We build research robots to order, one or two at a time, for university laboratories.
Several of them want a small ground robot that drives on wheels and uses its own arm to fit legs for rough ground and take them off again.

1. **Changeover.** It carries its legs aboard. A full change from wheels to legs takes no more than 2 minutes, untouched by hand.
2. **Arm.** It lifts 350 g at full reach.
3. **Travel.** On wheels it does 0.3 m/s on a level floor. On legs the body stays 30 mm clear of the ground through the whole step.
4. **Standing.** It stands without active balancing in both modes.
5. **Size.** With legs fitted and at any angle, and the arm folded, it stays within 350 mm long and 320 mm wide, to suit the customers' test tracks.
6. **Mass.** No more than 2 kg, ready to run.
7. **Battery.** It takes the packs that our customers already own: 11.1 V, 1,800 mAh, 105 x 35 x 22 mm, 150 g, with an XT30 lead. One pack lasts 30 minutes of mixed use. Changing it leaves no loose screws.
8. **Control.** Commands come by radio, one switch cuts every drive, and battery power is logged to a removable card.
9. **Environment.** Dry rooms, 10 to 35 °C.
10. **Volume and price.** Five robots a year, selling at about €3,000 each. Tooling has to pay for itself within that.
11. **Making.** We have a general prototype shop with machining, sheet metal work, several kinds of 3D printing, woodwork, small-batch moulding and an electronics bench. Outside suppliers do castings, springs, gears, rubber, plating and circuit boards.

# The design

## What the brief asks of the running gear

Standing without balancing means three feet on the ground while the others swing. Six legs in two tripods give that. With four legs, lifting a pair leaves only a line of support.

At 1.6 kg the robot weighs 15.7 N. The middle leg of a tripod stands alone on its side and takes about half, 7.9 N.

The axles are 90 mm apart and the legs reach 65 mm from their hubs, so neighbouring legs overlap. This sets the layout:

| Choice | Taken | Alternative | Why it loses |
|---|---|---|---|
| Leg planes | middle legs 4 mm outside the corner legs | all in one plane | 65 mm legs need 130 mm between axles: 260 + 130 = 390 mm long, over 350 |
| Leg length | 65 mm | 58 mm, in one plane on 116 mm axles | 232 + 116 = 348 mm long, with no margin to 350, and 6 mm less body clearance |
| Middle hubs | bare 41 mm drums | tyres like the corners | 32.5 + 65 = 97.5 mm, over the 90 mm spacing, so corner legs would hit them |
| Leg shape | C-shaped arc | straight | see below |
| Body | cut sheets and printed walls | moulded shell | a €5,000 mould adds €1,000 to each of a year's five robots |

Width over the middle legs is 283 mm.

## Getting up from the tyres

The hubs start 32.5 mm above the floor. A straight 65 mm leg would touch down √(65² - 32.5²) = 56 mm from the axle and ask 7.9 x 0.056 = 0.44 N·m. The small bus servo stalls at 0.39.

The C-leg rolls on an arc whose centre lies 28.7 mm from the axle, so it asks at most 0.23 N·m on the way up. In walking, if the gait keeps the foot within 30° of plumb, the tip's lever is 32.5 mm and the torque 0.26 N·m. The model's stride runs to 40° and 7.9 x 0.042 = 0.33 N·m, over the 0.32 allotted, and has to be shortened.

The same servo turns a 65 mm tyre at 114 rpm, which is 0.39 m/s unloaded. Six small servos therefore serve both modes.

## A coupling that one gripper can work

A spring latch would need a release as well as a pull, and the arm has one hand. Instead, each leg has a T-shaped head that drops into a pocket and slides into an undercut slot. The slot is closed 5 mm beyond the axle, so ground load pushes the head home.

A 5.4 N magnet in the head holds on a 0.6 mm steel disc behind the slot. Sliding should take about 0.9 N, to be tested. A 9 g leg at full speed pulls outward with only about 0.13 N, weight included.

A head 18.6 mm wide runs in 19.1 mm. Tapered walls lead it in.

## The arm and its torques

Five joints reach 260 mm from the shoulder to the jaw tips. A leg on a front hub lies √(121² + 200²) = 234 mm from the base axis, inside the 256 mm to the pads. Five joints cannot choose a leg's heading, so the store's cradles are turned 35° to the arm's reach. The hand then meets a stored leg as it meets one on a hub.

The payload weighs 3.43 N. The torques with the arm's own weight are estimates.

| Joint | Payload alone | With the arm | Stall | Steady |
|---|---|---|---|---|
| Shoulder | 3.43 x 0.256 = 0.88 N·m | 1.12 | 1.39 | 0.28 |
| Elbow | 3.43 x 0.189 = 0.65 | 0.76 | 1.39 | 0.28 |
| Wrist pitch | 3.43 x 0.125 = 0.43 | 0.47 | 0.62 | 0.12 |
| Middle hub | – | 0.26 | 0.39 | 0.08 |

The base and wrist roll carry no payload torque in this pose, with the robot level and the load centred. At wrist pitch the small servo would stall too, so that joint gets a stronger, dearer one of similar size.

Shoulder, elbow and wrist pitch each sit in a fork, held by the horn on one side and an idler bush on the other. At the shoulder, four M2 screws on a 16 mm circle take 1.12 / (4 x 0.008) = 35 N each.

The gripper's pinion drives two opposed racks. At stall each jaw gets 0.39 / (2 x 0.0056) = 35 N.

## Pieces and processes at five a year

| Pieces | Material | Process | What it asks of the shape |
|---|---|---|---|
| Floor, deck | acetal, 3 mm | laser-cut; floor countersunk | flat outlines |
| Walls, mounts, arm base, covers, hatch, latch, trays, store | PLA | filament printing | one flat face down; 45° slopes under the mounts' cheeks |
| Legs | PLA | filament printing on the side | strands follow the arc |
| Hub spacers, housings, drums, face plates | PLA | filament printing, axis upright | round sections, slots open toward the bed |
| Arm forks, saddle, wrist and hand pieces | PLA, solid | filament printing | flat bases; supports under the wrist fork |
| Idlers | acetal | turned | plain bushes |
| Gripper guide, jaws, pinion | PA12 | nylon powder printing | grooves and teeth without supports |
| Steel discs | stainless 430 | laser-cut, tumbled | magnetic sheet |
| Jaw pads | rubber | laser-cut | flat |
| Power board | FR4 | etched outside, soldered in the shop | – |

None of these needs a mould. PLA stands a room at 35 °C but softens at 55 to 60 °C, so the pieces that touch hard-worked servos have to be tested warm. Walls and mounts are printed at 30% fill, and wheel housings and drums at 20%, to hold the mass down.

Servos, tyres, magnets, electronics modules and fasteners are bought. The small servos have plain holes, so their maker's push rivets hold them.

## Power and leads

The battery feeds a fuse, then the main switch, then a current sensor. The large servos run at 11.1 V and the small ones and wrist pitch at 7.5 V, from a 2.6 A regulator. That cannot feed every servo at stall.

In walking, the controller allots 0.9 A to the standing middle hub, which gives 0.39 x 0.9 / 1.1 = 0.32 N·m. The two standing corner hubs get 0.5 A each, the three swinging hubs 0.2 A each and the wrist 0.1 A.

The arm's leads leave through two grommets. They lie in a 120 mm loop for the base's turn and are tied on both sides of it, so that turn pulls on no plug.

## Assembly and service

1. Hub servos go on their mounts, and the mounts on the floor.
2. Boards, battery sleeve, arm base and walls follow, then the harness.
3. Battery, hatch, deck and covers close the body.
4. Hubs, arm and legs go on last.

Lifting the leg store, held by four screws, opens the deck over the fuse and the bus sockets. The battery slides out of the nose behind a quarter-turn hatch. Its plug sits about 50 mm inside the opening.

## Check against the brief

| Need | Verdict |
|---|---|
| 1 Change in 2 min | to be tested; estimate 13 s a leg, 78 s for six |
| 2 Lift 350 g at full reach | holding torque is under stall at every joint, for seconds only; lifting to be tested, as wrist pitch needs an estimated 0.58 N·m in motion against 0.62 at stall, and the shoulder in proportion 1.12 x 0.58 / 0.47 = 1.38 against 1.39; a joint that stalls needs a stronger servo or a shorter arm; missed straight back over the tail, a pose that the arm's stored limits bar for stability; whether customers need it is still to be asked, and if they do, the nose needs ballast |
| 3 Speed | 0.39 m/s unloaded; to be tested under load |
| 3 Body clearance | met: 65 x cos 30° - 12 = 44 mm at the end of the step, and 38 at the model's 40°, against 30 |
| 4 Standing | met on tyres with the arm forward: 350 g held 56 mm past the front axle needs the robot's own centre of mass 0.35 x 56 / 1.6 = 12 mm behind it, and that lies near mid-body (estimate); on a tripod through the whole step to be tested |
| 5 Size | met: 310 mm with legs level against 350, 283 mm wide against 320; the folded elbow reaches 154 mm behind the middle, inside the legs' 155 |
| 6 Mass | met: 1.6 kg by design; an estimate with denser prints and leads gives 1.74 kg, against 2 |
| 7 Run time | to be tested: 20 Wh allows 40 W for 30 minutes; about 22 W goes at the regulator's limit, and the large servos' draw has to be measured |
| 7 Pack | 35 x 22 mm fits the 35.6 x 22.3 sleeve; customers' packs have to be measured |
| 7 Battery change | met: no loose screws behind a quarter-turn hatch |
| 8 Control | met: radio module, main switch, current sensor and card; the card sits under the rear cover, which has to be unscrewed |
| 9 Environment | dry rooms met, with nothing sealed; PLA beside warm servos at 35 °C to be tested |
| 10 Price | not costed: parts and hours have to be added up against €3,000; tooling met, with no moulds; served by mould-free pieces, small hub servos and only one dearer wrist servo |
| 11 Making | met: the shop prints, turns, cuts and solders; bare board and rubber come from outside |

Trade-offs, and what they leave open:

- With the payload straight out over the tail, the centre of mass would be only about 3.5 mm ahead of the rear axle (estimate), and a jolt would lift the nose. Limits stored in the arm's servos bar that pose: the base turns 100° to each side, the shoulder leans back 30° at most and the elbow never bends backward. The payload then gets no more than 131.5 x sin 30° + 125 = 191 mm behind the base axis, instead of 256, and the centre of mass stays at least 3.5 + 0.35 x 65 / 1.95 = 15 mm ahead of the axle. The rear hubs lie 81° round from the nose, inside the base's turn. Software must still keep loads forward, and the limits don't hold with the switch off. Before release they have to be tried with 350 g, and with legs on the rear hubs.
- Walking and lifting both exceed the servos' steady ratings. Heating limits their duration, which has to be measured; if 30 minutes of mixed use is too much, they must be stronger.
- There are no brakes. The arm sags when the switch is off, and its load could come down on a hand. A slow descent is missed: before release the arm must be made to sink slowly whichever way it leans, and be tried with 350 g. What has to be worked out is a drag on its pitching joints that leaves enough torque for lifting. In motion the shoulder has only 1.39 - 1.38 = 0.01 N·m to spare, and wrist pitch 0.62 - 0.58 = 0.04. Whether the jaws keep their grip without power has to be tested.
- The hubs ride on the servos' own output bearings. A standing middle leg bends them with 7.9 x 0.031 = 0.24 N·m. If they wear in trials, the hubs need their own.
- The tyres hang lower than the body: 24 mm above the ground at the end of a step. Customers haven't yet said whether the 30 mm covers them. If it does, steps have to end within 15° of plumb.
- A worn leg head may let the tip rock about 3 mm, out of the 4 mm between leg planes. Two leaning together would touch, so a wear limit has to be set.
- The pitch servo's holes, taken as 1.6 mm for the 2 mm screws and 2.1 mm for the idler's 2.6 mm screw, must be checked against its maker's drawing before ordering.

The model doesn't have these changes yet: it lacks anything that makes the arm sink slowly, its stride still runs to 40°, and it still has the pitch servo's unchecked hole sizes. Its power board is drawn bare, without fuse or sockets.

design.py (build123d, millimetres) builds the pieces and their assembly, and ends with product, the parts list, where each made piece names the folder of its shop programs. Its other words: bodies: what moves as one, the first standing still; joins: how the copies of a body hold; joints: a tree, each at 0 in the pose drawn; holds_by: the pair that keeps a setting, or hand, or load; flexible: thin and springy; stops: copies that meet at the end of a range; couples: gears, screws, belts and cables; followers: pushed along until they touch; cables: drawn only; order: each copy with the way it comes from, and how far; show: about six seconds of the product at work; set: formed after fitting; yearly: how many are made in a year; spec: the ratings, loads, sizes and flows of such a product; drives: what moves each axis; tools: tool points with their payload. Part 1 of 3:

FILE: design.py
"""Swappable-propulsor ground robot: six driven hubs, four tyres, six clip-on legs and a five-joint arm that changes them.

The nose points to -y and the robot's left side is +x."""
import math
from collections import defaultdict

from build123d import *


# ---- Running gear
HUB_Z = 64
AXLE_Y = 90  # front and rear axle, from the middle one
WHEEL_FACE_X = 115
DRUM_FACE_X = 130  # the middle legs run 4 mm outside the corner legs
TYRE_D, TYRE_W, TYRE_BORE, TYRE_CROWN, TREAD_DEPTH, TREAD_COUNT = 65, 24, 51, 2.4, 0.8, 25
TYRE_STRETCH = 1.2  # the tyre's bore is so much under the rim
RIM_D, WHEEL_L, WHEEL_PLATE_D, WHEEL_RECESS_D = 54, 23, 50, 45
DRUM_D, DRUM_L, DRUM_RECESS_D = 41, 15, 37
SPACER_D, SPACER_T, SPACER_FLATS = 38, 6, 23
HUB_KEY, HUB_KEY_D, HUB_KEY_H = (10, 7), 3, 2  # a wheel or drum goes on its spacer one way only
HUB_KEY_SLOT = 4.6  # the key's slot points to the axis, so that the pilot alone centres the hub
HUB_CENTRE = 270  # leg angle at the middle of the servo's sensor; its blind 60 deg then lie in the swing, from 60 to 120

# ---- Leg coupling
PLATE_T, SPIGOT_H, TARGET_T = 4, 4.6, 0.6
PLATE_SCREW_X, PLATE_RECESS_D, PLATE_RECESS_H = 15, 6, 3.2
POCKET_W, POCKET_TOP, SLOT_W = 20, 8, 8.5
HEAD_W, HEAD_T, NECK_W, NECK_L, HEAD_TIP = 18.6, 4.2, 8, 4.7, 1.2  # the wings slide under the lip on faces that are printed on support
HEAD_PLAY = 0.25
HEAD_LEAD, SLOT_LEAD = 0.8, 3  # the head's chamfers, and the length over which the pocket narrows into the undercut
ROOT_W, ROOT_H, LEG_W, LEG_T, LEG_R = 18, 10, 11, 3.2, 36.5
LEG_CENTRE, LEG_TIP_X = (-6.5, -28), -7.5
MAGNET_D, MAGNET_T, STORE_MAGNET_D = 6.35, 3.175, 3.175
MAGNET_BED = 0.2  # room for glue under a leg's magnet, which is set flush with the head
WHEEL_TARGET_D, DRUM_TARGET_D = 43, 36.6
LEG_FREE = POCKET_TOP + ROOT_H / 2  # from the slot's closed end into the entry pocket, where the leg can be pulled off
LEG_SLIDE = math.sqrt((WHEEL_RECESS_D / 2) ** 2 - (HEAD_W / 2) ** 2) - ROOT_H / 2  # on to a wheel's rim
RECESS_H = SPIGOT_H + TARGET_T
ROOT_Z = HEAD_T + NECK_L

# ---- Body
HALF_W, NOSE_Y, TAIL_Y, NOSE_CHAMFER = 67.5, -129, 128, 10
SHEET_T, WALL_T, WALL_H = 3, 4, 39
FLOOR_TOP = HUB_Z - 9
WALL_TOP = FLOOR_TOP + WALL_H
DECK_TOP = WALL_TOP + SHEET_T
GAP = 0.2  # between printed pieces that are pushed together
WINDOW_X, WINDOW_Y, WINDOW_Z = 58.5, -105, (6, 31)
HATCH_HALF_W, HATCH_LEDGE = 45, 3
COLUMN_D, PEG_D, PEG_H = 8, 4, 2.5
NOSE_POST, FRONT_COLUMN, FRONT_PEG, REAR_PEG = (50, -123), (60, -50), (60, -41), (60, 38)
COVER_SCREWS, TAIL_SCREW = [(60, 47), (60, 107)], (56, 122)
MOUNT_W, MOUNT_SCREW_Y, CORNER_MOUNT_T, MIDDLE_MOUNT_T = 32, 12, 12, 23
MOUNT_SCREW_INSET = 6
EAR_X = 94
LEAD_NOTCH_Y, LEAD_NOTCH_W = 29, 5
CAP_L, CAP_EDGE_H, CAP_FRONT_H, CAP_H, CAP_TOP_W = 13, 3, 4.5, 10.3, 49
STORE_Y, STORE_H, STORE_T, STORE_LIP, STORE_RIM_H = (-103, 14), 9.5, 2, 4.5, 5
STORE_FIN_X, STORE_FIN = 61.5, (1.2, 6, 7)
WRIST_WAY = (40, -26)  # outside and behind this corner the store is flat, where the wrist passes to a front hub
FRONT_LEG_WAY = (34, 55)  # gaps in the front rim for the arcs of the front pair
CRADLES, CRADLE_H, CRADLE_FUNNEL = [(164, 18), (180, 7), (208, 13)], 8.8, 1.6  # reach and bearing of each left leg's grip from the arm's axis
CRADLE_TURN, CRADLE_OFFSET = 35, (-14.4, 7)  # the hand meets a stored leg as it meets one on a hub
COVER_Y, COVER_HALF_W, COVER_H, COVER_T = (41, 113), 66.5, 7, 2
TAIL_CAP_H = 4
SEAM = 0.5
LEAD_HOLE, LEAD_HOLE_D = (36.5, 85), 16
GROMMET_D, GROMMET_BORE, GROMMET_FLANGE = 21, 12, 2  # the bus plugs pass through
EYE_W, EYE_H, EYE_L, EYE_SLOT = 3.6, 3, 6, (1.3, 3)  # the arm's leads are tied to these eyes
BASE_EYE_Z, FORK_EYE_Z = 84, 10
SERVICE_HALF_W, FRONT_SERVICE_Y, REAR_SERVICE_Y = 41, (-95, 8), 46  # under the leg store and the rear cover
LATCH_D, LATCH_GROOVE, LATCH_SHAFT_D, LATCH_FLATS, LATCH_SINK = 21, 1, 10, 8, 1
BAR_L, BAR_W, BAR_T, BAR_KEY_H, WAVE_GAP = 44, 10, 4, 2, 0.6
LATCH_TURN, LATCH_MARK = 90, (1, 3, 0.4)  # the two ticks stand upright when it is locked
LUG_REACH, LUG_H, HATCH_POST_X = 17, 7, 31.5
PLUNGER_D, PLUNGER_L, PLUNGER_COLLAR, PLUNGER_BALL_D, PLUNGER_STROKE = 4, 5, (4.6, 1), 3, 0.8
PLUNGER_R, PLUNGER_PRESSED, PLUNGER_GRIP, DETENT_ANGLE = LATCH_D / 2 + 0.2, 0.1, 0.02, 100

# ---- Electrics
BATTERY, BATTERY_X, BATTERY_Y = (35, 105, 22), -21.5, -104
SLEEVE_T, SLEEVE_PLAY, SLEEVE_SCREW_Y = 2, 0.3, (-60, -28)
TRAY_T, POST_D, POST_H, PCB_T = 2, 5.5, 9, 1.6
TRAY_SCREWS = [(23, -70), (23, -20), (-36, 38), (42, 38)]
BOARD_Z = FLOOR_TOP + TRAY_T + POST_H
BOARDS = {  # centre, size, holes
    "power": ((23, -44), (36, 84), [(x, y) for x in (-14, 14) for y in (-38, 38)]),
    "controller": ((-8, 20), (66.5, 27), [(x, y) for x in (-30, 30) for y in (-10.5, 10.5)]),
    "regulator": ((36, 18), (17.8, 17.8), [(-6.6, -6.6), (6.6, 6.6)]),
    "sensor": ((22, 51), (25.4, 20.3), [(-10.2, 7.6), (10.2, -7.6)]),
    "card": ((-14, 50), (32, 25), [(-13.5, 10), (13.5, -10)]),
    "radio": ((-33, 82), (16, 30), [(5, -12), (-5, 12)]),
}
SOCKETS = {  # middle of each socket's pins on the power board
    "battery": (0, -30), "switch": (-9, -11), "sensor": (9, -11), "regulator": (9, 0),
    "controller": (-9, 15), "base": (-9, 22), "arm": (-9, 29),
    "right front": (9, 6), "left front": (9, 11), "right middle": (9, 16), "left middle": (9, 21), "right rear": (9, 26), "left rear": (9, 31), "wrist": (3, 37),
}
SWITCH_X, SWITCH_CUT, SWITCH_PANEL_T, SWITCH_DEPTH, SWITCH_TAB_L, SWITCH_TABS = 38, (19.4, 13), 2, 12.5, 7.5, (0, 7)
USB_X, USB_CUT, USB_SCREW_X, USB_SOCKET_L = -38, (12, 9), 9, 16  # the cut-out passes the grip of a micro-B plug
USB_SHELL, USB_MOUTH, USB_GRIP = (6.9, 1.85, 3.5), (-32.75, 0, 1.35), (16, 6, 8.5)  # micro-B; the mouth of the controller's socket; the angled plug

# ---- Small bus servo (XL-320): the horn's face is z = 0 and the tail points to -y
XL_W, XL_HEAD, XL_TAIL, XL_FRONT, XL_BACK = 24, 9, 27, -3, -27
XL_HORN_D, XL_HORN_PCD, XL_GRID, XL_RIVET_D = 17, 12, 6, 4
XL_WALL, XL_ROOM = 2.2, 1.8  # case and horn at a rivet hole, and the room behind it for the barb
XL_TAIL_HOLES = [(x, y) for x in (-XL_GRID, XL_GRID) for y in (-3 * XL_GRID, -4 * XL_GRID)]
XL_MOUNT_HOLES = [(x, y) for x in (-XL_GRID, XL_GRID) for y in (0, -4 * XL_GRID)]
XL_BACK_HOLES = sorted({*XL_TAIL_HOLES, *XL_MOUNT_HOLES})
XL_HAND_HOLES = [hole for hole in XL_TAIL_HOLES if hole != (XL_GRID, -3 * XL_GRID)]  # the roll servo stands behind the fourth
XL_SIDE_HOLES = [(-3, -9), (-21, -9)]  # y, z
XL_SOCKET, XL_PLUG = (-12, -21.5), (8, 4.2, 8)  # y, z; wide, thick, long
XL_PLUG_IN = 5
# The servo maker's push rivets: a short one takes a web of 2.2 under its head, and a long one 5.2
SHORT_WEB, LONG_WEB, RIVET_HEAD, RIVET_BARB = 2.2, 5.2, (5, 0.7), (4.6, 1.4)
RIVET_CLEAR, RIVET_HEAD_CLEAR = 4.1, 5.4
XC_W, XC_HEAD, XC_TAIL, XC_FRONT, XC_BACK, XC_SEAMS = 20, 9.5, 24.5, -3, -26, (-8, -18)
XC_HORN_D, XC_HORN_T, XC_HORN_PCD = 16, 3.5, 12
XC_TAIL_HOLES, XC_HEAD_HOLES = [(-8, -22.5), (8, -22.5)], [(-8, 7.5), (8, 7.5)]
XC_PILOT_D, XC_IDLER_PILOT_D, XC_PILOT_DEPTH = 1.6, 2.1, 6.5  # plain holes for tapping screws of 2 and 2.6
XC_SOCKET, XC_PLUG, XC_PLUG_IN = (-12, -21.5), (9.5, 3.8, 6.5), 4  # y, z; JST EH: wide, thick, long
# ---- Large bus servo (AX-12A): the case's middle is z = 0 and the tail points to -y
AX_CORE_W, AX_HEAD, AX_TAIL, AX_CORE_TAIL, AX_FACE, AX_PANEL, AX_HORN_Z = 24.8, 11.5, 38.5, 34.8, 16, 18, 20.5
AX_HORN_D, AX_HORN_T, AX_HORN_PCD, AX_LUG_T, AX_LUG_R = 22, 7, 16, 4.5, 2.5
AX_PANEL_W, AX_PANEL_Y, AX_SEAM_Z = 20, (-32.5, 10), 10
AX_SIDE_HOLES = [(x, -6.5 - 8 * k) for x in (-13.5, 13.5) for k in range(4)]
AX_TAIL_HOLES = [(-8, -36), (8, -36)]
AX_BASE_HOLES = [AX_SIDE_HOLES[k] for k in (0, 3, 4, 7)]
AX_SOCKET, AX_PLUG = (5.2, -20), (8.6, 4.2, 8)  # x, y; wide, thick, long
AX_PLUG_IN, PLUG_GRIP = 6, 0.04
PILOT_D, PILOT_H, THREAD_DEPTH = 6, 1.2, 5.6

# ---- Arm
ARM_Y, ARM_Z = 110, 107  # face of the base servo's horn
BASE_HALF_W, BASE_Y, BASE_TOP_T = 23, (66, 123.8), 3.5
BASE_SCREWS = [(x, y) for x in (-19.7, 19.7) for y in (72, 117)]
FORK_H, FORK_T, FORK_W, FORK_R, FORK_BASE_T = 26, 3.5, 28, 11, 4
WRIST_FORK_H, WRIST_FORK_T, WRIST_FORK_W, WRIST_FORK_R, WRIST_FORK_BASE_T = 22.5, 3, 30, 10.5, 3
SADDLE_T, SADDLE_TAB_T, SADDLE_TAB_H, SADDLE_W = 3, 2.4, 5.5, 24
WRIST_CAP_D, WRIST_CAP_T, WRIST_CAP_SINK, WRIST_CAP_HOLES_PCD = 20, 3, 0.8, 14
TROUGH_W, TROUGH_Z, TROUGH_EYE = 20, -2.5, (4.5, -6)  # the pitch servo's plugs and wires swing through this trough
IDLER_D, IDLER_L, IDLER_FLANGE_D, IDLER_FLANGE_T, IDLER_HOLE_D, IDLER_BORE = 7.7, 6.4, 12, 1.5, 8, 3.2
BRACKET_T, BRACKET_H, BRACKET_CHAMFER, BRACKET_HALF_W, BRACKET_REACH = 3, 15.5, 3, 14.2, 30  # reach: from the pitch axis to the roll servo's back
HAND_PLATE_T, PLATE_TAIL = 3.5, 28.5
UPPER_ARM_L = AX_TAIL + SADDLE_T + FORK_H
FOREARM_L = AX_TAIL + SADDLE_T + WRIST_FORK_H
WRIST_L = BRACKET_REACH - XL_BACK
HAND_L = HAND_PLATE_T - XL_BACK
WRIST_HALF_W = 15  # half the room between the fork's arms
WRIST_IDLER_L = 2 * WRIST_HALF_W + XC_BACK + WRIST_FORK_T + 2 * GAP
WRIST_IDLER_BORE, WRIST_IDLER_SINK_D, WRIST_IDLER_WEB = 2.9, 5.4, 7

# ---- Gripper: the jaws travel along y
MODULE, PINION_TEETH, SHIFT, BACKLASH, PINION_FLANGE_T, TEETH_W = 0.8, 14, 0.3, 0.2, 1, 4.4
PITCH_R = MODULE * PINION_TEETH / 2
GUIDE_L, GUIDE_W, GUIDE_BACK, GUIDE_FRONT, GUIDE_PLAY = 53, 26, -0.5, 8.9, 0.3
JAW_W, FOOT_L, FOOT_Z, TONGUE_W, TONGUE_T = 20, 15, (6, 8.5), 1.5, 1.4
FINGER_T, FINGER_TIP, FINGER_BLEND = 2.7, 41, 8
PINION_SCREW_Z, PINION_PEG_D, PINION_PEG_L = 3.2, 3.6, 3
RACK_REACH, RACK_TONGUE_T, RACK_RAMP = 26, 2.2, 1.5  # the rack never leaves the other jaw's foot, and its tongue guides the jaw
JAW_SCREW_Y, JAW_SCREW_D, JAW_SCREW_L, JAW_BOSS_D = 11.5, 2, 8, 6.6
JAW_OPEN = 12
THICK_PAD, THIN_PAD = (19, 7, 4), (19, 24, 1)
JAW_SHUT = (THICK_PAD[2] + THIN_PAD[2]) / 2
GRIP_Z = FINGER_TIP - THICK_PAD[1] / 2

# ---- Holes for screws
M2_CLEAR, M2_HEAD_CLEAR, M2_HEAD_H, M3_CLEAR, M3_HEAD_CLEAR = 2.3, 4.4, 1.8, 3.4, 6.4
M4_CLEAR, M4_SINK_D, FLOOR_SINK_D, FLOOR_HEAD_D = 4.3, 9, 6.2, 6
M3_INSERT_D, M2_INSERT_D, INSERT_L, INSERT_HOLE_H = 4, 3, 4, 6
LARGE_PILOT_D, SMALL_PILOT_D, PILOT_DEPTH = 2.3, 1.75, 8

SHOULDER, ELBOW, WRIST_PITCH, WRIST_ROLL, JAW = -26, 65, 67, 39, 5.8
LEG_TIP_Y = LEG_CENTRE[1] - math.sqrt(LEG_R**2 - (LEG_TIP_X - LEG_CENTRE[0]) ** 2)
ON_TIP = math.degrees(math.atan2(-LEG_TIP_X, -LEG_TIP_Y) + math.acos(HUB_Z / math.hypot(LEG_TIP_X, LEG_TIP_Y)))
ON_ARC = math.degrees(math.atan2(-LEG_CENTRE[0], -LEG_CENTRE[1]) - math.acos((HUB_Z - LEG_R) / math.hypot(*LEG_CENTRE)))
HUBS = {  # side, y, angle
    "left front": (1, -AXLE_Y, 197), "left middle": (1, 0, ON_TIP), "left rear": (1, AXLE_Y, 186),
    "right front": (-1, -AXLE_Y, ON_ARC), "right middle": (-1, 0, 190), "right rear": (-1, AXLE_Y, ON_ARC),
}

WHEEL_HORN_X = WHEEL_FACE_X - PLATE_T - WHEEL_L - SPACER_T
DRUM_HORN_X = DRUM_FACE_X - PLATE_T - DRUM_L - SPACER_T
CORNER_SCREW_X = WHEEL_HORN_X + XL_BACK - CORNER_MOUNT_T + MOUNT_SCREW_INSET
MIDDLE_SCREW_X = DRUM_HORN_X + XL_BACK - MIDDLE_MOUNT_T + MOUNT_SCREW_INSET
UP = (Align.CENTER, Align.CENTER, Align.MIN)
DOWN = (Align.CENTER, Align.CENTER, Align.MAX)


def both_sides(*points):
    return [(side * x, y) for x, y in points for side in (1, -1)]


def circle_of(diameter, count=4, start=0):
    angles = [math.radians(start + 360 * k / count) for k in range(count)]
    return [(diameter / 2 * math.cos(a), diameter / 2 * math.sin(a)) for a in angles]


def at_height(points, z):
    return [(x, y, z) for x, y in points]


def frame(origin, x_dir, z_dir):
    return Location(Plane(origin, x_dir, z_dir))


SLEEVE_HALF_W = BATTERY[0] / 2 + SLEEVE_PLAY + SLEEVE_T
SLEEVE_SCREWS = [(BATTERY_X + side * (SLEEVE_HALF_W + 2), y) for side in (1, -1) for y in SLEEVE_SCREW_Y]
MOUNT_CENTRES = both_sides((CORNER_SCREW_X, -AXLE_Y), (MIDDLE_SCREW_X, 0), (CORNER_SCREW_X, AXLE_Y))
MOUNT_SCREWS = [(x, y + dy) for x, y in MOUNT_CENTRES for dy in (-MOUNT_SCREW_Y, MOUNT_SCREW_Y)]
WALL_SCREWS = both_sides(NOSE_POST, FRONT_COLUMN, COVER_SCREWS[0], TAIL_SCREW)
FLOOR_SCREWS = MOUNT_SCREWS + WALL_SCREWS + BASE_SCREWS + SLEEVE_SCREWS + TRAY_SCREWS
FLOOR_PEGS = MOUNT_CENTRES + both_sides(FRONT_PEG, REAR_PEG)
STORE_SCREWS = MOUNT_CENTRES[2:4] + both_sides(FRONT_COLUMN)
DECK_SCREWS = MOUNT_CENTRES + both_sides(NOSE_POST, FRONT_COLUMN, *COVER_SCREWS, TAIL_SCREW)
BODY_OUTLINE = [(HALF_W - NOSE_CHAMFER, NOSE_Y), (HALF_W, NOSE_Y + NOSE_CHAMFER), (HALF_W, TAIL_Y),
                (-HALF_W, TAIL_Y), (-HALF_W, NOSE_Y + NOSE_CHAMFER), (NOSE_CHAMFER - HALF_W, NOSE_Y)]
LATCH_SLOT = (24, BAR_T + 0.6)
LATCH_SLOT_Y = NOSE_Y + WALL_T + WAVE_GAP + BAR_T / 2
BASE_CUT = (2 * BASE_HALF_W + 0.6, BASE_Y[1] - BASE_Y[0] + 0.6)
BASE_MID_Y = sum(BASE_Y) / 2
PLUNGER = Rot(0, 0, LATCH_TURN / 2) * frame((PLUNGER_R, 0, -WALL_T - WAVE_GAP - BAR_T / 2), (0, 0, 1), (-1, 0, 0))
CONTROLLER_USB = Pos(0, 0, PCB_T) * frame(USB_MOUTH, (0, 1, 0), (-1, 0, 0))
# In an eye's frame x stands out from the wall and the lead runs along z.
BASE_EYES = {side: frame((side * BASE_HALF_W, LEAD_HOLE[1] - ARM_Y, BASE_EYE_Z - FLOOR_TOP), (side, 0, 0), (0, 0, -1)) for side in (1, -1)}
FORK_EYES = {side: frame((side * (AX_HORN_Z + FORK_T), 0, FORK_EYE_Z), (side, 0, 0), (0, 0, 1)) for side in (1, -1)}
WRIST_EYE = frame((*TROUGH_EYE, TROUGH_Z - EYE_H), (0, 0, 1), (0, 1, 0))


# ======================================================================== body
def floor_outline():
    with BuildSketch() as plan:
        Polygon(*BODY_OUTLINE, align=None)
        RectangleRounded(2 * EAR_X, MOUNT_W, 3)  # ears under the middle servos
        with Locations((0, LATCH_SLOT_Y)):
            Rectangle(*LATCH_SLOT, mode=Mode.SUBTRACT)
        with Locations(*FLOOR_SCREWS):
            Circle(M3_CLEAR / 2, mode=Mode.SUBTRACT)
        with Locations(*FLOOR_PEGS):
            Circle(PEG_D / 2 + GAP, mode=Mode.SUBTRACT)
    return plan.sketch


def make_floor():
    with BuildPart() as floor:
        extrude(floor_outline(), SHEET_T)
        with Locations(*FLOOR_SCREWS):
            Cone(FLOOR_SINK_D / 2, M3_CLEAR / 2, (FLOOR_SINK_D - M3_CLEAR) / 2, align=UP, mode=Mode.SUBTRACT)
    return floor.part


def deck_outline():
    with BuildSketch() as plan:
        Polygon(*BODY_OUTLINE, align=None)
        with Locations((0, sum(FRONT_SERVICE_Y) / 2)):  # over the fuse and the bus sockets
            RectangleRounded(2 * SERVICE_HALF_W, FRONT_SERVICE_Y[1] - FRONT_SERVICE_Y[0], 4, mode=Mode.SUBTRACT)
        with Locations((0, TAIL_Y)):  # over the memory card; open to the tail, so that the deck comes off past the arm
            RectangleRounded(2 * SERVICE_HALF_W, 2 * (TAIL_Y - REAR_SERVICE_Y), 4, mode=Mode.SUBTRACT)
        with Locations((0, LATCH_SLOT_Y)):
            Rectangle(*LATCH_SLOT, mode=Mode.SUBTRACT)
        with Locations(*DECK_SCREWS):
            Circle(M3_CLEAR / 2, mode=Mode.SUBTRACT)
    return plan.sketch


def make_deck():
    with BuildPart() as deck:
        extrude(deck_outline(), SHEET_T)
    return deck.part


def front_wall(window):
    inner, ledge, back = HALF_W - WALL_T, HATCH_HALF_W - HATCH_LEDGE, NOSE_Y + WALL_T + GAP / 2
    end = -MOUNT_W / 2 - GAP
    with BuildPart() as wall:
        with BuildSketch():
            Polygon((HATCH_HALF_W, NOSE_Y), *BODY_OUTLINE[:2], (HALF_W, end), (inner, end), (inner, NOSE_Y + 12), (WINDOW_X - 1, back + 2),
                    (NOSE_POST[0] + 3, NOSE_Y + 11), (ledge, NOSE_Y + 11), (ledge, back), (HATCH_HALF_W, back), align=None)
            with Locations(((FRONT_COLUMN[0] + 1), (FRONT_COLUMN[1] + FRONT_PEG[1]) / 2)):
                RectangleRounded(COLUMN_D + 2, COLUMN_D + FRONT_PEG[1] - FRONT_COLUMN[1], 3)
        extrude(amount=WALL_H)
        with Locations((HALF_W, -AXLE_Y, 0)):  # the hub servo passes here
            Box(3 * WALL_T, XL_W + 2 * GAP, XL_HEAD + XL_TAIL + GAP, align=UP, mode=Mode.SUBTRACT)
        if window:
            with Locations((WINDOW_X, WINDOW_Y, WINDOW_Z[0])):
                Box(20, 30, WINDOW_Z[1] - WINDOW_Z[0], align=(Align.MIN, Align.MAX, Align.MIN), mode=Mode.SUBTRACT)
        with Locations(*at_height([NOSE_POST, FRONT_COLUMN], WALL_H)):
            Cylinder(M3_INSERT_D / 2, INSERT_HOLE_H, align=DOWN, mode=Mode.SUBTRACT)
        with Locations(NOSE_POST, FRONT_COLUMN):
            Cylinder(LARGE_PILOT_D / 2, PILOT_DEPTH, align=UP, mode=Mode.SUBTRACT)
        with Locations(FRONT_PEG):
            Cylinder(PEG_D / 2, PEG_H, align=DOWN)
        chamfer(wall.faces().sort_by(Axis.Z)[0].edges(), 0.5)
    return wall.part


def make_left_wall():
    return front_wall(window=True)


def make_right_wall():  # its corner is closed
    with BuildPart() as wall:
        add(mirror(front_wall(window=False), Plane.YZ, mode=Mode.PRIVATE))
    return wall.part


def make_rear_wall():
    start = MOUNT_W / 2 + GAP
    with BuildPart() as wall:
        with BuildSketch():
            with Locations((0, start)):
                Rectangle(2 * HALF_W, TAIL_Y - start, align=(Align.CENTER, Align.MIN))
                Rectangle(2 * (HALF_W - WALL_T), TAIL_Y - WALL_T - start, align=(Align.CENTER, Align.MIN), mode=Mode.SUBTRACT)
            with Locations(*both_sides((REAR_PEG[0] + 1, (REAR_PEG[1] + COVER_SCREWS[0][1]) / 2))):
                RectangleRounded(COLUMN_D + 2, COLUMN_D + COVER_SCREWS[0][1] - REAR_PEG[1], 3)
            with Locations(*both_sides((TAIL_SCREW[0] + 3, TAIL_SCREW[1] + 0.5))):
                RectangleRounded(COLUMN_D + 6, COLUMN_D + 1, 3)
        extrude(amount=WALL_H)
        with BuildSketch(Plane.XY.offset(WALL_H)), Locations(*both_sides((COVER_SCREWS[1][0] + 1, COVER_SCREWS[1][1]))):
            RectangleRounded(COLUMN_D + 2, COLUMN_D, 3)
        extrude(amount=-10)
        with Locations(*both_sides((HALF_W, AXLE_Y))):
            Box(3 * WALL_T, XL_W + 2 * GAP, XL_HEAD + XL_TAIL + GAP, align=UP, mode=Mode.SUBTRACT)
        with Locations(*at_height(both_sides((HALF_W, start)), XL_HEAD - XL_SOCKET[0])):  # the middle servos' leads
            Box(3 * WALL_T, 2 * (LEAD_NOTCH_Y - start), LEAD_NOTCH_W, mode=Mode.SUBTRACT)
        with Locations(*both_sides((HALF_W, COVER_Y[1]))):  # the tail's seam
            Box(2 * SEAM, SEAM, WALL_H, align=UP, mode=Mode.SUBTRACT)
        with BuildSketch(Plane.XZ.offset(-TAIL_Y)), Locations((USB_X, WALL_H / 2)):  # micro-B panel socket, two M3 on 18
            RectangleRounded(*USB_CUT, 2)
            with Locations(*both_sides((USB_SCREW_X, 0))):
                Circle(M3_CLEAR / 2)
        extrude(amount=WALL_T, mode=Mode.SUBTRACT)
        with Locations((SWITCH_X, TAIL_Y - SWITCH_PANEL_T, WALL_H / 2)):  # snap-in cut-out of the 21 x 15 rocker switch
            Box(SWITCH_CUT[0], 3 * WALL_T, SWITCH_CUT[1], mode=Mode.SUBTRACT)
        with BuildSketch(Plane.XZ.offset(SWITCH_PANEL_T - TAIL_Y)):
            with Locations((SWITCH_X, WALL_H / 2)):
                Rectangle(SWITCH_CUT[0] + 4, SWITCH_CUT[1] + 2)
        extrude(amount=WALL_T - SWITCH_PANEL_T, taper=-45, mode=Mode.SUBTRACT)
        with Locations(*at_height(both_sides(*COVER_SCREWS, TAIL_SCREW), WALL_H)):
            Cylinder(M3_INSERT_D / 2, INSERT_HOLE_H, align=DOWN, mode=Mode.SUBTRACT)
        with Locations(*both_sides(COVER_SCREWS[0], TAIL_SCREW)):
            Cylinder(LARGE_PILOT_D / 2, PILOT_DEPTH, align=UP, mode=Mode.SUBTRACT)
        with Locations(*both_sides(REAR_PEG)):
            Cylinder(PEG_D / 2, PEG_H, align=DOWN)
        chamfer(wall.faces().filter_by(Plane.XY).group_by(Axis.Z)[0].edges(), 0.5)
    return wall.part


def motor_mount(depth, cheek):
    """A pillar between floor and deck. The servo's back lies on x = 0, two cheeks clock it and four rivets hold it."""
    screw_x = MOUNT_SCREW_INSET - depth
    holes = [(x, XL_HEAD - y) for x, y in XL_MOUNT_HOLES]
    with BuildPart() as mount:
        Box(depth, MOUNT_W, WALL_H, align=(Align.MAX, Align.CENTER, Align.MIN))
        fillet(mount.edges().filter_by(Axis.Z).group_by(Axis.X)[0], 2)
        chamfer(mount.edges().filter_by(Axis.Y).group_by(Axis.X)[-1].sort_by(Axis.Z)[-1], 2)
        with BuildSketch(Plane.XZ):
            Polygon((0, 0), (cheek, 0), (cheek, 15 - cheek), (0, 15), align=None)
        extrude(amount=MOUNT_W / 2, both=True)
        Box(cheek, XL_W + 2 * GAP, WALL_H, align=(Align.MIN, Align.CENTER, Align.MIN), mode=Mode.SUBTRACT)
        with BuildSketch(Plane.YZ):
            with Locations(*holes):  # the XL-320's rivet holes
                Circle(RIVET_CLEAR / 2)
            with Locations((0, WALL_H / 2 + 1.5)):
                Rectangle(11, 11, rotation=45)
        extrude(amount=-depth, mode=Mode.SUBTRACT)
        with BuildSketch(Plane.YZ.offset(-LONG_WEB)):
            with Locations(*holes):
                Circle(RIVET_HEAD_CLEAR / 2)
        extrude(amount=-depth, mode=Mode.SUBTRACT)
        with Locations((screw_x, 0, WALL_H)):
            Cylinder(M3_INSERT_D / 2, INSERT_HOLE_H, align=DOWN, mode=Mode.SUBTRACT)
        with Locations((screw_x, -MOUNT_SCREW_Y), (screw_x, MOUNT_SCREW_Y)):
            Cylinder(LARGE_PILOT_D / 2, PILOT_DEPTH, align=UP, mode=Mode.SUBTRACT)
        with Locations((screw_x, 0)):
            Cylinder(PEG_D / 2, PEG_H, align=DOWN)
        chamfer(mount.faces().sort_by(Axis.Z)[0].edges(), 0.5)
    return mount.part


def make_corner_mount():
    return motor_mount(CORNER_MOUNT_T, 8)


def make_middle_mount():
    return motor_mount(MIDDLE_MOUNT_T, 14)


def make_nose_cap():
    with BuildPart() as cap:
        with BuildSketch(Plane.XZ.offset(-NOSE_Y)):
            Polygon((-HALF_W, 0), (HALF_W, 0), (HALF_W, CAP_EDGE_H), (CAP_TOP_W / 2, CAP_H), (-CAP_TOP_W / 2, CAP_H), (-HALF_W, CAP_EDGE_H), align=None)
        extrude(amount=-CAP_L)
        with BuildSketch():
            Polygon(*BODY_OUTLINE, align=None)
        extrude(amount=CAP_H, mode=Mode.INTERSECT)
        with BuildSketch(Plane.YZ):  # the brow slopes back
            Polygon((NOSE_Y, CAP_FRONT_H), (NOSE_Y + NOSE_CHAMFER, CAP_H), (NOSE_Y, CAP_H), align=None)
        extrude(amount=HALF_W, both=True, mode=Mode.SUBTRACT)
        with Locations(*both_sides(NOSE_POST)):
            Cylinder(M3_CLEAR / 2, CAP_H, align=UP, mode=Mode.SUBTRACT)
        with Locations(*at_height(both_sides(NOSE_POST), CAP_EDGE_H)):
            Cylinder(M3_HEAD_CLEAR / 2, CAP_H, align=UP, mode=Mode.SUBTRACT)
    return cap.part


def cradle_places(side):
    """In a cradle's frame the leg's head lies on x = 0 and the leg stands out to +x."""
    return [Pos(0, ARM_Y) * Rot(0, 0, side * bearing) * Pos(0, -reach) * Rot(0, 0, -side * CRADLE_TURN)
            * Pos(side * CRADLE_OFFSET[0], CRADLE_OFFSET[1]) * Rot(0, 0, 90 - 90 * side) for reach, bearing in CRADLES]


def make_leg_store():
    """Six T-shaped cradles hold the legs upright, each on a small magnet. The arm empties them from the rear to the front."""
    length, middle = STORE_Y[1] - STORE_Y[0], sum(STORE_Y) / 2
    with BuildPart() as cradle:
        with Locations((-STORE_MAGNET_D, 0, STORE_T)):
            Box(STORE_MAGNET_D + ROOT_Z - 0.4, HEAD_W + 6, CRADLE_H, align=(Align.MIN, Align.CENTER, Align.MIN))
        with BuildSketch(Plane.XY.offset(STORE_T)):
            Rectangle(SPIGOT_H, HEAD_W + 2 * HEAD_PLAY, align=(Align.MIN, Align.CENTER))
            Rectangle(ROOT_Z, SLOT_W, align=(Align.MIN, Align.CENTER))
        extrude(amount=CRADLE_H, mode=Mode.SUBTRACT)
        mouth = [e for e in cradle.faces().sort_by(Axis.Z)[-1].edges() if e.center().X > -1 and abs(e.center().Y) < HEAD_W / 2 + 1]
        chamfer(mouth, CRADLE_FUNNEL)
        with Locations(Location((0, 0, STORE_T + ROOT_H / 2), (0, 90, 0))):
            Cylinder(STORE_MAGNET_D / 2 + 0.08, STORE_MAGNET_D, align=DOWN, mode=Mode.SUBTRACT)
    with BuildPart() as store:
        with Locations((0, middle)):
            Box(2 * HALF_W, length, STORE_RIM_H, align=UP)
        with Locations((0, middle, STORE_T)):
            Box(2 * (HALF_W - STORE_T), length - 2 * STORE_T, STORE_RIM_H, align=UP, mode=Mode.SUBTRACT)
        with BuildSketch(Plane.XZ.offset(-middle)):  # side rails; the lip's underside is sloped
            Polygon((HALF_W, 0), (HALF_W, STORE_H), (HALF_W - STORE_LIP, STORE_H), (HALF_W - STORE_LIP, STORE_H - 0.8),
                    (HALF_W - STORE_T, STORE_H - 0.8 - STORE_LIP + STORE_T), (HALF_W - STORE_T, 0), align=None)
            mirror(about=Plane.YZ)
        extrude(amount=length / 2, both=True)
        with Locations(*both_sides((STORE_FIN_X, STORE_Y[0]))):
            Box(*STORE_FIN, align=(Align.CENTER, Align.MIN, Align.MIN))
        with BuildSketch(Plane.XY.offset(STORE_T)):
            with Locations(WRIST_WAY):
                Rectangle(HALF_W, length, align=Align.MIN)
            with Locations((FRONT_LEG_WAY[0], STORE_Y[0])):
                Rectangle(FRONT_LEG_WAY[1] - FRONT_LEG_WAY[0], 2 * STORE_T, align=Align.MIN)
            mirror(about=Plane.YZ)
        extrude(amount=STORE_H, mode=Mode.SUBTRACT)
        with Locations(*cradle_places(1), *cradle_places(-1)):
            add(cradle.part)
        with Locations(*STORE_SCREWS):
            Cylinder(M3_CLEAR / 2, STORE_T, align=UP, mode=Mode.SUBTRACT)
        with Locations(*at_height(STORE_SCREWS, STORE_T), *MOUNT_CENTRES[:2]):  # the heads of the deck's front screws lie below the floor's face
            Cylinder(M3_HEAD_CLEAR / 2, STORE_H, align=UP, mode=Mode.SUBTRACT)
    return store.part


def make_rear_cover():
    length, middle = COVER_Y[1] - COVER_Y[0], sum(COVER_Y) / 2
    with BuildPart() as cover:
        with BuildSketch() as plan:
            with Locations((0, middle)):
                Rectangle(2 * COVER_HALF_W, length)
            with Locations((0, BASE_MID_Y)):
                Rectangle(*BASE_CUT, mode=Mode.SUBTRACT)
        extrude(amount=COVER_H)
        chamfer(cover.faces().sort_by(Axis.Z)[-1].edges(), 1)
        with BuildSketch():
            add(plan.sketch)
            offset(amount=-COVER_T, kind=Kind.INTERSECTION)
            with Locations(*both_sides(*[(x + 1, y + math.copysign(1, y - middle)) for x, y in COVER_SCREWS])):
                RectangleRounded(COLUMN_D + 4, COLUMN_D + 4, 3, mode=Mode.SUBTRACT)
        extrude(amount=COVER_H - COVER_T, mode=Mode.SUBTRACT)
        with BuildSketch():
            with Locations(*both_sides(*COVER_SCREWS)):
                Circle(M3_CLEAR / 2)
            with Locations(*both_sides(LEAD_HOLE)):
                Circle(LEAD_HOLE_D / 2)
        extrude(amount=COVER_H, mode=Mode.SUBTRACT)
    return cover.part


def make_tail_cap():
    with BuildPart() as cap:
        with BuildSketch():
            with Locations((0, TAIL_Y)):
                Rectangle(2 * HALF_W, TAIL_Y - COVER_Y[1] - GAP, align=(Align.CENTER, Align.MAX))
            with Locations((0, BASE_MID_Y)):
                Rectangle(*BASE_CUT, mode=Mode.SUBTRACT)
        extrude(amount=TAIL_CAP_H)
        chamfer(cap.faces().sort_by(Axis.Z)[-1].edges(), 0.5)
        with Locations((0, TAIL_Y)):  # closes the deck's opening over the rear wall
            Box(2 * (SERVICE_HALF_W - GAP), WALL_T - GAP, SHEET_T - GAP, align=(Align.CENTER, Align.MAX, Align.MAX))
        with Locations(*at_height(both_sides(TAIL_SCREW), TAIL_CAP_H)):
            CounterBoreHole(M3_CLEAR / 2, M3_HEAD_CLEAR / 2, TAIL_CAP_H / 2)
    return cap.part


# The hatch and its quarter-turn latch: the outer face is z = 0 and the body's inside lies at -z.
def make_hatch():
    """It goes in either way up. A lug stops the bar at both ends of its quarter turn, and carries the detent's plunger."""
    rim, side, foot = LATCH_D / 2 + LATCH_GROOVE, BAR_W / 2, (PLUNGER_R + PLUNGER_COLLAR[1]) * math.sqrt(2) - BAR_W / 2
    post_y = WALL_H / 2 - BATTERY[2] / 2
    with BuildPart() as hatch:
        Box(2 * (HATCH_HALF_W - GAP), WALL_H - 2 * GAP, WALL_T, align=DOWN)
        chamfer(hatch.faces().sort_by(Axis.Z)[-1].edges(), 0.5)
        with BuildSketch(Plane.XZ):  # conical seat of the latch
            Polygon((0, 0), (rim, 0), (rim, -LATCH_GROOVE), (rim + LATCH_GROOVE - WALL_T, -WALL_T), (0, -WALL_T), align=None)
        revolve(axis=Axis.Z, mode=Mode.SUBTRACT)
        with BuildSketch(Plane.XY.offset(-WALL_T)):  # the lower post keeps the battery in its sleeve
            with Locations((-HATCH_POST_X, -post_y), (HATCH_POST_X, post_y)):
                RectangleRounded(8, 14, 2)
        extrude(amount=NOSE_Y + WALL_T - BATTERY_Y + GAP)
        with BuildSketch(Plane.XY.offset(-WALL_T)):  # the lug
            Polygon((foot, side), (LUG_REACH, side), (LUG_REACH, foot), (foot, LUG_REACH), (side, LUG_REACH), (side, foot), align=None)
        extrude(amount=-LUG_H)
        with Locations(PLUNGER):
            Cylinder(PLUNGER_D / 2, 2 * PLUNGER_L, align=DOWN, mode=Mode.SUBTRACT)
    return hatch.part


def make_latch_disc():
    r, shaft = LATCH_D / 2, LATCH_SHAFT_D / 2
    seat, foot, end = 2 * LATCH_GROOVE, WALL_T - 0.3, WALL_T + WAVE_GAP + BAR_KEY_H
    with BuildPart() as disc:
        with BuildSketch(Plane.XZ):
            Polygon((0, 0), (r - 0.3, 0), (r, -0.3), (r, -seat), (r + seat - foot, -foot), (shaft, -foot), (shaft, -end), (0, -end), align=None)
        revolve(axis=Axis.Z)
        with Locations(*[(side * (LATCH_FLATS / 2 + 2), 0, -end) for side in (1, -1)]):
            Box(4, LATCH_SHAFT_D, BAR_KEY_H + 0.3, align=UP, mode=Mode.SUBTRACT)
        with Locations(*[(0, side * (r - LATCH_MARK[1] / 2)) for side in (1, -1)]):
            Box(*LATCH_MARK, align=DOWN, mode=Mode.SUBTRACT)
        Cylinder(M4_SINK_D / 2, LATCH_SINK, align=DOWN, mode=Mode.SUBTRACT)
        with Locations((0, 0, -LATCH_SINK)):
            Cone(M4_CLEAR / 2, M4_SINK_D / 2, (M4_SINK_D - M4_CLEAR) / 2, align=DOWN, mode=Mode.SUBTRACT)
        Cylinder(M4_CLEAR / 2, end, align=DOWN, mode=Mode.SUBTRACT)
    return disc.part


def make_latch_bar():
    """The plunger's ball drops into one notch when the bar is locked, and into the other when it is open."""
    half = math.radians(DETENT_ANGLE / 2)
    apex = PLUNGER_R - PLUNGER_STROKE + PLUNGER_PRESSED + PLUNGER_BALL_D / 2 * (1 - 1 / math.sin(half))
    with BuildPart() as bar:
        with BuildSketch():
            Circle(BAR_L / 2)
            Rectangle(BAR_W, BAR_L + 2, mode=Mode.INTERSECT)
            Circle(LATCH_D / 2)
        extrude(amount=-BAR_T)
        chamfer(bar.faces().sort_by(Axis.Z)[-1].edges(), 0.5)
        with BuildSketch(), PolarLocations(apex, 2, -LATCH_TURN / 2, 2 * LATCH_TURN):
            Polygon((0, 0), (2, -2 * math.tan(half)), (2, 2 * math.tan(half)), align=None)
        extrude(amount=-BAR_T, mode=Mode.SUBTRACT)
        with BuildSketch():
            Circle(LATCH_SHAFT_D / 2 + 0.1)
            Rectangle(LATCH_FLATS + GAP, 2 * LATCH_SHAFT_D, mode=Mode.INTERSECT)
        extrude(amount=-BAR_KEY_H, mode=Mode.SUBTRACT)
        Cylinder(M4_CLEAR / 2, BAR_T, align=DOWN, mode=Mode.SUBTRACT)
    return bar.part


def make_battery_sleeve():
    height = BATTERY[2] + SLEEVE_PLAY
    with BuildPart() as sleeve:
        with BuildSketch():
            with Locations((BATTERY_X, BATTERY_Y + 4)):
                Rectangle(2 * SLEEVE_HALF_W, BATTERY[1] - 4 + GAP + SLEEVE_T, align=(Align.CENTER, Align.MIN))
            with Locations(*SLEEVE_SCREWS):
                Circle(3.5)
        extrude(amount=height + SLEEVE_T)
        with Locations((BATTERY_X, BATTERY_Y)):
            Box(BATTERY[0] + 2 * SLEEVE_PLAY, BATTERY[1] + GAP, height, align=(Align.CENTER, Align.MIN, Align.MIN), mode=Mode.SUBTRACT)
        with BuildSketch(Plane.XY.offset(height)):  # vents
            with Locations((BATTERY_X, BATTERY_Y + BATTERY[1] / 2 + 2)), GridLocations(0, 30, 1, 3):
                RectangleRounded(22, 20, 4)
        extrude(amount=SLEEVE_T, mode=Mode.SUBTRACT)
        with Locations(*SLEEVE_SCREWS):
            Cylinder(LARGE_PILOT_D / 2, PILOT_DEPTH, align=UP, mode=Mode.SUBTRACT)
    return sleeve.part


def board_holes(name):
    (x, y), _, holes = BOARDS[name]
    return [(x + dx, y + dy) for dx, dy in holes]


def make_board_tray():
    posts = [hole for name in BOARDS for hole in board_holes(name)]
    with BuildPart() as tray:
        with BuildSketch() as plan:
            Polygon((5, -86), (41, -86), (41, -10), (47, -4), (47, 64), (-24, 64), (-24, 98), (-42, 98), (-42, 5), (5, 5), align=None)
            fillet(plan.vertices(), 3)
        extrude(amount=TRAY_T)
        with Locations(*posts):
            Cylinder(POST_D / 2, TRAY_T + POST_H, align=UP)
        with Locations(*TRAY_SCREWS):
            Cylinder(3.5, PILOT_DEPTH, align=UP)
            Cylinder(LARGE_PILOT_D / 2, PILOT_DEPTH, align=UP, mode=Mode.SUBTRACT)
        with Locations(*at_height(posts, TRAY_T + POST_H)):
            Cylinder(SMALL_PILOT_D / 2, 6.5, align=DOWN, mode=Mode.SUBTRACT)
    return tray.part


POWER_BOARD_R, POWER_BOARD_HOLE_D = 2, 2.7


def make_power_board():
    _, size, holes = BOARDS["power"]
    with BuildPart() as board:
        with BuildSketch():
            RectangleRounded(*size, POWER_BOARD_R)
            with Locations(*holes):
                Circle(POWER_BOARD_HOLE_D / 2, mode=Mode.SUBTRACT)
        extrude(amount=PCB_T)
    return board.part


# ======================================================================== hubs and legs: z points outward, the slot opens to -y
def make_horn_spacer():
    """Four rivets drive it from the XL-320's horn, and the horn's centre screw clamps it. The face plate's screws run through the hub into its inserts."""
    with BuildPart() as spacer:
        with BuildSketch():
            Circle(SPACER_D / 2)
            Rectangle(SPACER_D + 2, SPACER_FLATS, mode=Mode.INTERSECT)
            with Locations(*both_sides((PLATE_SCREW_X, 0))):
                Circle(M3_INSERT_D / 2, mode=Mode.SUBTRACT)
        extrude(amount=SPACER_T)
        with Locations((0, 0, SPACER_T)):
            Cylinder(PILOT_D / 2, PILOT_H, align=UP)
        chamfer(spacer.faces().sort_by(Axis.Z)[-1].edges(), 0.4)
        with Locations((*HUB_KEY, SPACER_T)):
            Cylinder(HUB_KEY_D / 2, HUB_KEY_H, align=UP)
        chamfer(spacer.faces().sort_by(Axis.Z)[-1].edges(), 0.4)
        Cylinder(PILOT_D / 2 + 0.15, PILOT_H + 0.1, align=UP, mode=Mode.SUBTRACT)  # pilot of the XL-320 horn
        with Locations((0, 0, PILOT_H + 0.1)):
            Cone(PILOT_D / 2 + 0.15, M2_CLEAR / 2, 2, align=UP, mode=Mode.SUBTRACT)
        Cylinder(M2_CLEAR / 2, SPACER_T + PILOT_H, align=UP, mode=Mode.SUBTRACT)
        with Locations(*at_height(circle_of(XL_HORN_PCD), SPACER_T)):
            CounterBoreHole(RIVET_CLEAR / 2, RIVET_HEAD_CLEAR / 2, SPACER_T - LONG_WEB, SPACER_T)
    return spacer.part


def hub_housing(outline, length, recess_d, open_rim):
    floor = length - RECESS_H
    with BuildPart() as housing:
        with BuildSketch(Plane.XZ):
            Polygon((0, 0), *outline, (recess_d / 2 + 0.4, length), (recess_d / 2, length - 0.4), (recess_d / 2, floor), (0, floor), align=None)
        revolve(axis=Axis.Z)
        if open_rim:
            with Locations((0, 0, floor)):
                Box(POCKET_W, recess_d, RECESS_H, align=(Align.CENTER, Align.MAX, Align.MIN), mode=Mode.SUBTRACT)
        with Locations(*both_sides((PLATE_SCREW_X, 0))):
            Cylinder(M3_CLEAR / 2, floor, align=UP, mode=Mode.SUBTRACT)
        Cylinder(PILOT_D / 2 + 0.15, PILOT_H + M2_HEAD_H + 0.3, align=UP, mode=Mode.SUBTRACT)
        with BuildSketch(), Locations(HUB_KEY):
            SlotOverall(HUB_KEY_SLOT, HUB_KEY_D + 2 * GAP, rotation=math.degrees(math.atan2(HUB_KEY[1], HUB_KEY[0])))
        extrude(amount=HUB_KEY_H + 0.5, mode=Mode.SUBTRACT)
    return housing.part


def make_wheel_housing():
    rim, bed = RIM_D / 2, TYRE_BORE / 2
    outline = [(rim - 0.4, 0), (rim, 0.4), (rim, 1.5), (bed, 3), (bed, WHEEL_L - 3), (rim, WHEEL_L - 1.5), (rim, WHEEL_L)]
    return hub_housing(outline, WHEEL_L, WHEEL_RECESS_D, open_rim=False)


def make_drum():
    r = DRUM_D / 2
    return hub_housing([(r - 0.4, 0), (r, 0.4), (r, DRUM_L - 0.3), (r - 0.3, DRUM_L)], DRUM_L, DRUM_RECESS_D, open_rim=True)


def face_plate(diameter, recess_d, edge):
    """The spigot stands on the steel target at z = 0; the T-slot's undercut lies in the spigot."""
    r, spigot, top = diameter / 2, recess_d / 2 - GAP, SPIGOT_H + PLATE_T
    with BuildPart() as plate:
        with BuildSketch(Plane.XZ):
            Polygon((0, 0), (spigot - 0.4, 0), (spigot, 0.4), (spigot, SPIGOT_H), (r, SPIGOT_H), (r, top - edge), (r - edge, top), (0, top), align=None)
        revolve(axis=Axis.Z)
        with BuildSketch() as slot:
            with Locations((0, ROOT_H / 2)):
                Rectangle(SLOT_W, r, align=(Align.CENTER, Align.MAX))
            with Locations((0, -POCKET_TOP)):
                Rectangle(POCKET_W, r, align=(Align.CENTER, Align.MAX))
            fillet([v for v in slot.vertices() if abs(v.Y + POCKET_TOP) < 0.01 and abs(v.X) < SLOT_W], 1.5)
        extrude(amount=top, mode=Mode.SUBTRACT)
        with Locations((0, ROOT_H / 2)):
            Box(HEAD_W + 2 * HEAD_PLAY, r, SPIGOT_H, align=(Align.CENTER, Align.MAX, Align.MIN), mode=Mode.SUBTRACT)
        for y, width, height in ((-POCKET_TOP, POCKET_W, SPIGOT_H + HEAD_LEAD), (SLOT_LEAD - POCKET_TOP, HEAD_W + 2 * HEAD_PLAY, SPIGOT_H)):
            with BuildSketch(Plane.XZ.offset(-y)):  # walls and roof lead the head into the undercut
                Rectangle(width, height, align=(Align.CENTER, Align.MIN))
        loft(ruled=True, mode=Mode.SUBTRACT)
        with Locations(*at_height(both_sides((PLATE_SCREW_X, 0)), top)):
            CounterBoreHole(M3_CLEAR / 2, PLATE_RECESS_D / 2, PLATE_RECESS_H)
    return plate.part


def make_wheel_plate():
    return face_plate(WHEEL_PLATE_D, WHEEL_RECESS_D, 2)

def make_drum_plate():
    return face_plate(DRUM_D, DRUM_RECESS_D, 0.4)


def target(diameter):
    with BuildPart() as disc:
        with BuildSketch():
            Circle(diameter / 2)
            with Locations(*both_sides((PLATE_SCREW_X, 0))):
                Circle(M3_CLEAR / 2, mode=Mode.SUBTRACT)
        extrude(amount=TARGET_T)
    return disc.part


def make_wheel_target():
    return target(WHEEL_TARGET_D)


def make_drum_target():
    return target(DRUM_TARGET_D)


def make_left_leg():
    """The T-head's face, with the magnet, is z = 0; the arc bulges to +x."""
    half, wing = ROOT_H / 2, HEAD_W / 2
    with BuildPart() as head:
        with BuildSketch(Plane.YZ):  # the leg tips over these chamfers when it is peeled off
            Polygon((HEAD_TIP - half, 0), (half - HEAD_TIP, 0), (half, HEAD_TIP), (half, HEAD_T), (-half, HEAD_T), (-half, HEAD_TIP), align=None)
        extrude(amount=wing, both=True)
        with BuildSketch(Plane.XZ) as end:  # lead-in to the pocket
            Rectangle(HEAD_W, HEAD_T, align=(Align.CENTER, Align.MIN))
            chamfer(end.vertices().group_by(Axis.Y)[0], HEAD_LEAD)
        extrude(amount=half, both=True, mode=Mode.INTERSECT)
        with BuildSketch() as face:  # lead-in to the undercut and the cradle
            Rectangle(HEAD_W, ROOT_H)
            chamfer(face.vertices().group_by(Axis.Y)[-1], HEAD_LEAD)
        extrude(amount=HEAD_T, mode=Mode.INTERSECT)
    with BuildPart() as leg:
        with BuildSketch(Plane.XY.offset(ROOT_Z)) as side:
            with Locations(LEG_CENTRE):
                Circle(LEG_R)
                Circle(LEG_R - LEG_T, mode=Mode.SUBTRACT)
            with Locations((LEG_TIP_X, half)):
                Rectangle(2 * LEG_R, 3 * LEG_R, align=(Align.MIN, Align.MAX), mode=Mode.INTERSECT)
            Polygon((-ROOT_W / 2, -half), (ROOT_W / 2 - 2, -half), (ROOT_W / 2 + 4, 1), (ROOT_W / 2 - 2, half), (-ROOT_W / 2, half), align=None)
            fillet(side.vertices().group_by(Axis.X)[0], 1.5)
            fillet([v for v in side.vertices() if -half - 0.1 < v.Y < 1 and v.X > 0], 1.5)
            fillet([v for v in side.vertices() if v.Y < LEG_CENTRE[1] and abs(v.X - LEG_TIP_X) < 0.01], 0.6)
        extrude(amount=LEG_W)
        with Locations((0, 0, HEAD_T)):
            Box(NECK_W, ROOT_H, NECK_L, align=UP)
        add(head.part)
        Cylinder(MAGNET_D / 2 + 0.08, MAGNET_T + MAGNET_BED, align=UP, mode=Mode.SUBTRACT)
    return leg.part


def make_right_leg():
    with BuildPart() as leg:
        add(mirror(make_left_leg(), Plane.YZ, mode=Mode.PRIVATE))
    return leg.part


# ======================================================================== arm
def tie_eye():
    with BuildPart() as eye:
        with BuildSketch(Plane.XZ):
            Polygon((0, -EYE_L / 2 - EYE_H), (EYE_H, -EYE_L / 2), (EYE_H, EYE_L / 2), (0, EYE_L / 2), align=None)
            Rectangle(*EYE_SLOT, align=(Align.MIN, Align.CENTER), mode=Mode.SUBTRACT)
        extrude(amount=EYE_W / 2, both=True)
    return eye.part


def make_arm_base():
    """The base servo hangs under the top plate; its axis is z."""
    height = ARM_Z - AX_HORN_Z + AX_FACE - FLOOR_TOP
    top, front, back = height + BASE_TOP_T, BASE_Y[0] - ARM_Y, BASE_Y[1] - ARM_Y
    eye = tie_eye()
    with BuildPart() as base:
        with Locations((0, front)):
            Box(2 * BASE_HALF_W, back - front, top, align=(Align.CENTER, Align.MIN, Align.MIN))
        chamfer(base.faces().sort_by(Axis.Z)[-1].edges(), 1)
        with Locations(*BASE_EYES.values()):
            add(eye)
        with Locations((0, -AX_TAIL - 0.3)):
            Box(2 * AX_FACE + 0.6, 60, height, align=(Align.CENTER, Align.MIN, Align.MIN), mode=Mode.SUBTRACT)
        with Locations((0, front)):  # way for the bus lead
            Box(24, 20, 16, align=UP, mode=Mode.SUBTRACT)
        with Locations((0, AX_PANEL_Y[0] - 0.3, height)):
            Box(AX_PANEL_W + 0.6, AX_PANEL_Y[1] - AX_PANEL_Y[0] + 0.6, AX_PANEL - AX_FACE + GAP, align=(Align.CENTER, Align.MIN, Align.MIN), mode=Mode.SUBTRACT)
        Cylinder(AX_HORN_D / 2 + 0.5, top, align=UP, mode=Mode.SUBTRACT)
        with Locations(*at_height(AX_BASE_HOLES, top)):
            CounterBoreHole(M2_CLEAR / 2, M2_HEAD_CLEAR / 2, M2_HEAD_H, BASE_TOP_T)
        with Locations(*[(x, y - ARM_Y) for x, y in BASE_SCREWS]):
            Cylinder(LARGE_PILOT_D / 2, PILOT_DEPTH, align=UP, mode=Mode.SUBTRACT)
    return base.part


def fork(inner, arm_t, base_t, height, width, end_r, horn_pcd):
    """Stands on z = 0 with the joint's axis along x; the horn is at +x and the idler at -x."""
    outer = inner + arm_t
    with BuildPart() as part:
        with BuildSketch(Plane.YZ):
            lean = math.atan2(width / 2, height - base_t) - math.asin(end_r / math.hypot(width / 2, height - base_t))
            touch = (end_r * math.cos(lean), height + end_r * math.sin(lean))
            with BuildLine():
                Polyline((-touch[0], touch[1]), (-width / 2, base_t), (-width / 2, 0), (width / 2, 0), (width / 2, base_t), touch)
                ThreePointArc(touch, (0, height + end_r), (-touch[0], touch[1]))
            make_face()
        extrude(amount=outer, both=True)
        with BuildSketch(Plane.XZ) as room:
            with Locations((0, base_t)):
                Rectangle(2 * inner, height + end_r, align=(Align.CENTER, Align.MIN))
            fillet(room.vertices().group_by(Axis.Y)[0], 1.5)
        extrude(amount=width, both=True, mode=Mode.SUBTRACT)
        chamfer(part.faces().sort_by(Axis.Z)[0].edges().filter_by(Axis.Y), 1)
        with BuildSketch(Plane.YZ.offset(inner)):
            with Locations((0, height)):
                Circle(PILOT_D / 2 + 0.15)
                with Locations(*circle_of(horn_pcd)):
                    Circle(M2_CLEAR / 2)
        extrude(amount=arm_t, mode=Mode.SUBTRACT)
        with BuildSketch(Plane.YZ.offset(-inner)):
            with Locations((0, height)):
                Circle(IDLER_HOLE_D / 2)
        extrude(amount=-arm_t, mode=Mode.SUBTRACT)
    return part.part


def make_arm_fork():
    blank, eye = fork(AX_HORN_Z, FORK_T, FORK_BASE_T, FORK_H, FORK_W, FORK_R, AX_HORN_PCD), tie_eye()
    with BuildPart() as part:
        add(blank)
        with BuildSketch():  # the AX-12A horn's pilot and four M2 on 16; with the base servo centred the arm points straight ahead
            Circle(PILOT_D / 2 + 0.15)
            with Locations(*circle_of(AX_HORN_PCD)):
                Circle(M2_CLEAR / 2)
        extrude(amount=FORK_BASE_T, mode=Mode.SUBTRACT)
        with Locations(*FORK_EYES.values()):
            add(eye)
    return part.part


def make_wrist_fork():
    """Its saddle is part of it, so that the floor between the arms can be sunk."""
    blank, foot = fork(WRIST_HALF_W, WRIST_FORK_T, WRIST_FORK_BASE_T, WRIST_FORK_H, WRIST_FORK_W, WRIST_FORK_R, XC_HORN_PCD), saddle_blank()
    with BuildPart() as part:
        add(blank)
        add(foot, rotation=(180, 0, 0))
        with BuildSketch(Plane.XZ) as trough, Locations((0, TROUGH_Z)):
            Rectangle(TROUGH_W, WRIST_FORK_H / 2, align=(Align.CENTER, Align.MIN))
            fillet(trough.vertices().group_by(Axis.Y)[0], 2)
        extrude(amount=WRIST_FORK_W, both=True, mode=Mode.SUBTRACT)
        with BuildSketch(Plane(WRIST_EYE)):  # a tie goes round the bar that is left here
            Rectangle(2 * EYE_H, EYE_W + 2 * EYE_SLOT[0])
            with Locations((EYE_SLOT[0], 0)):
                Rectangle(EYE_H, EYE_W, align=(Align.MIN, Align.CENTER), mode=Mode.SUBTRACT)
        extrude(amount=EYE_SLOT[1] / 2, both=True, mode=Mode.SUBTRACT)
    return part.part
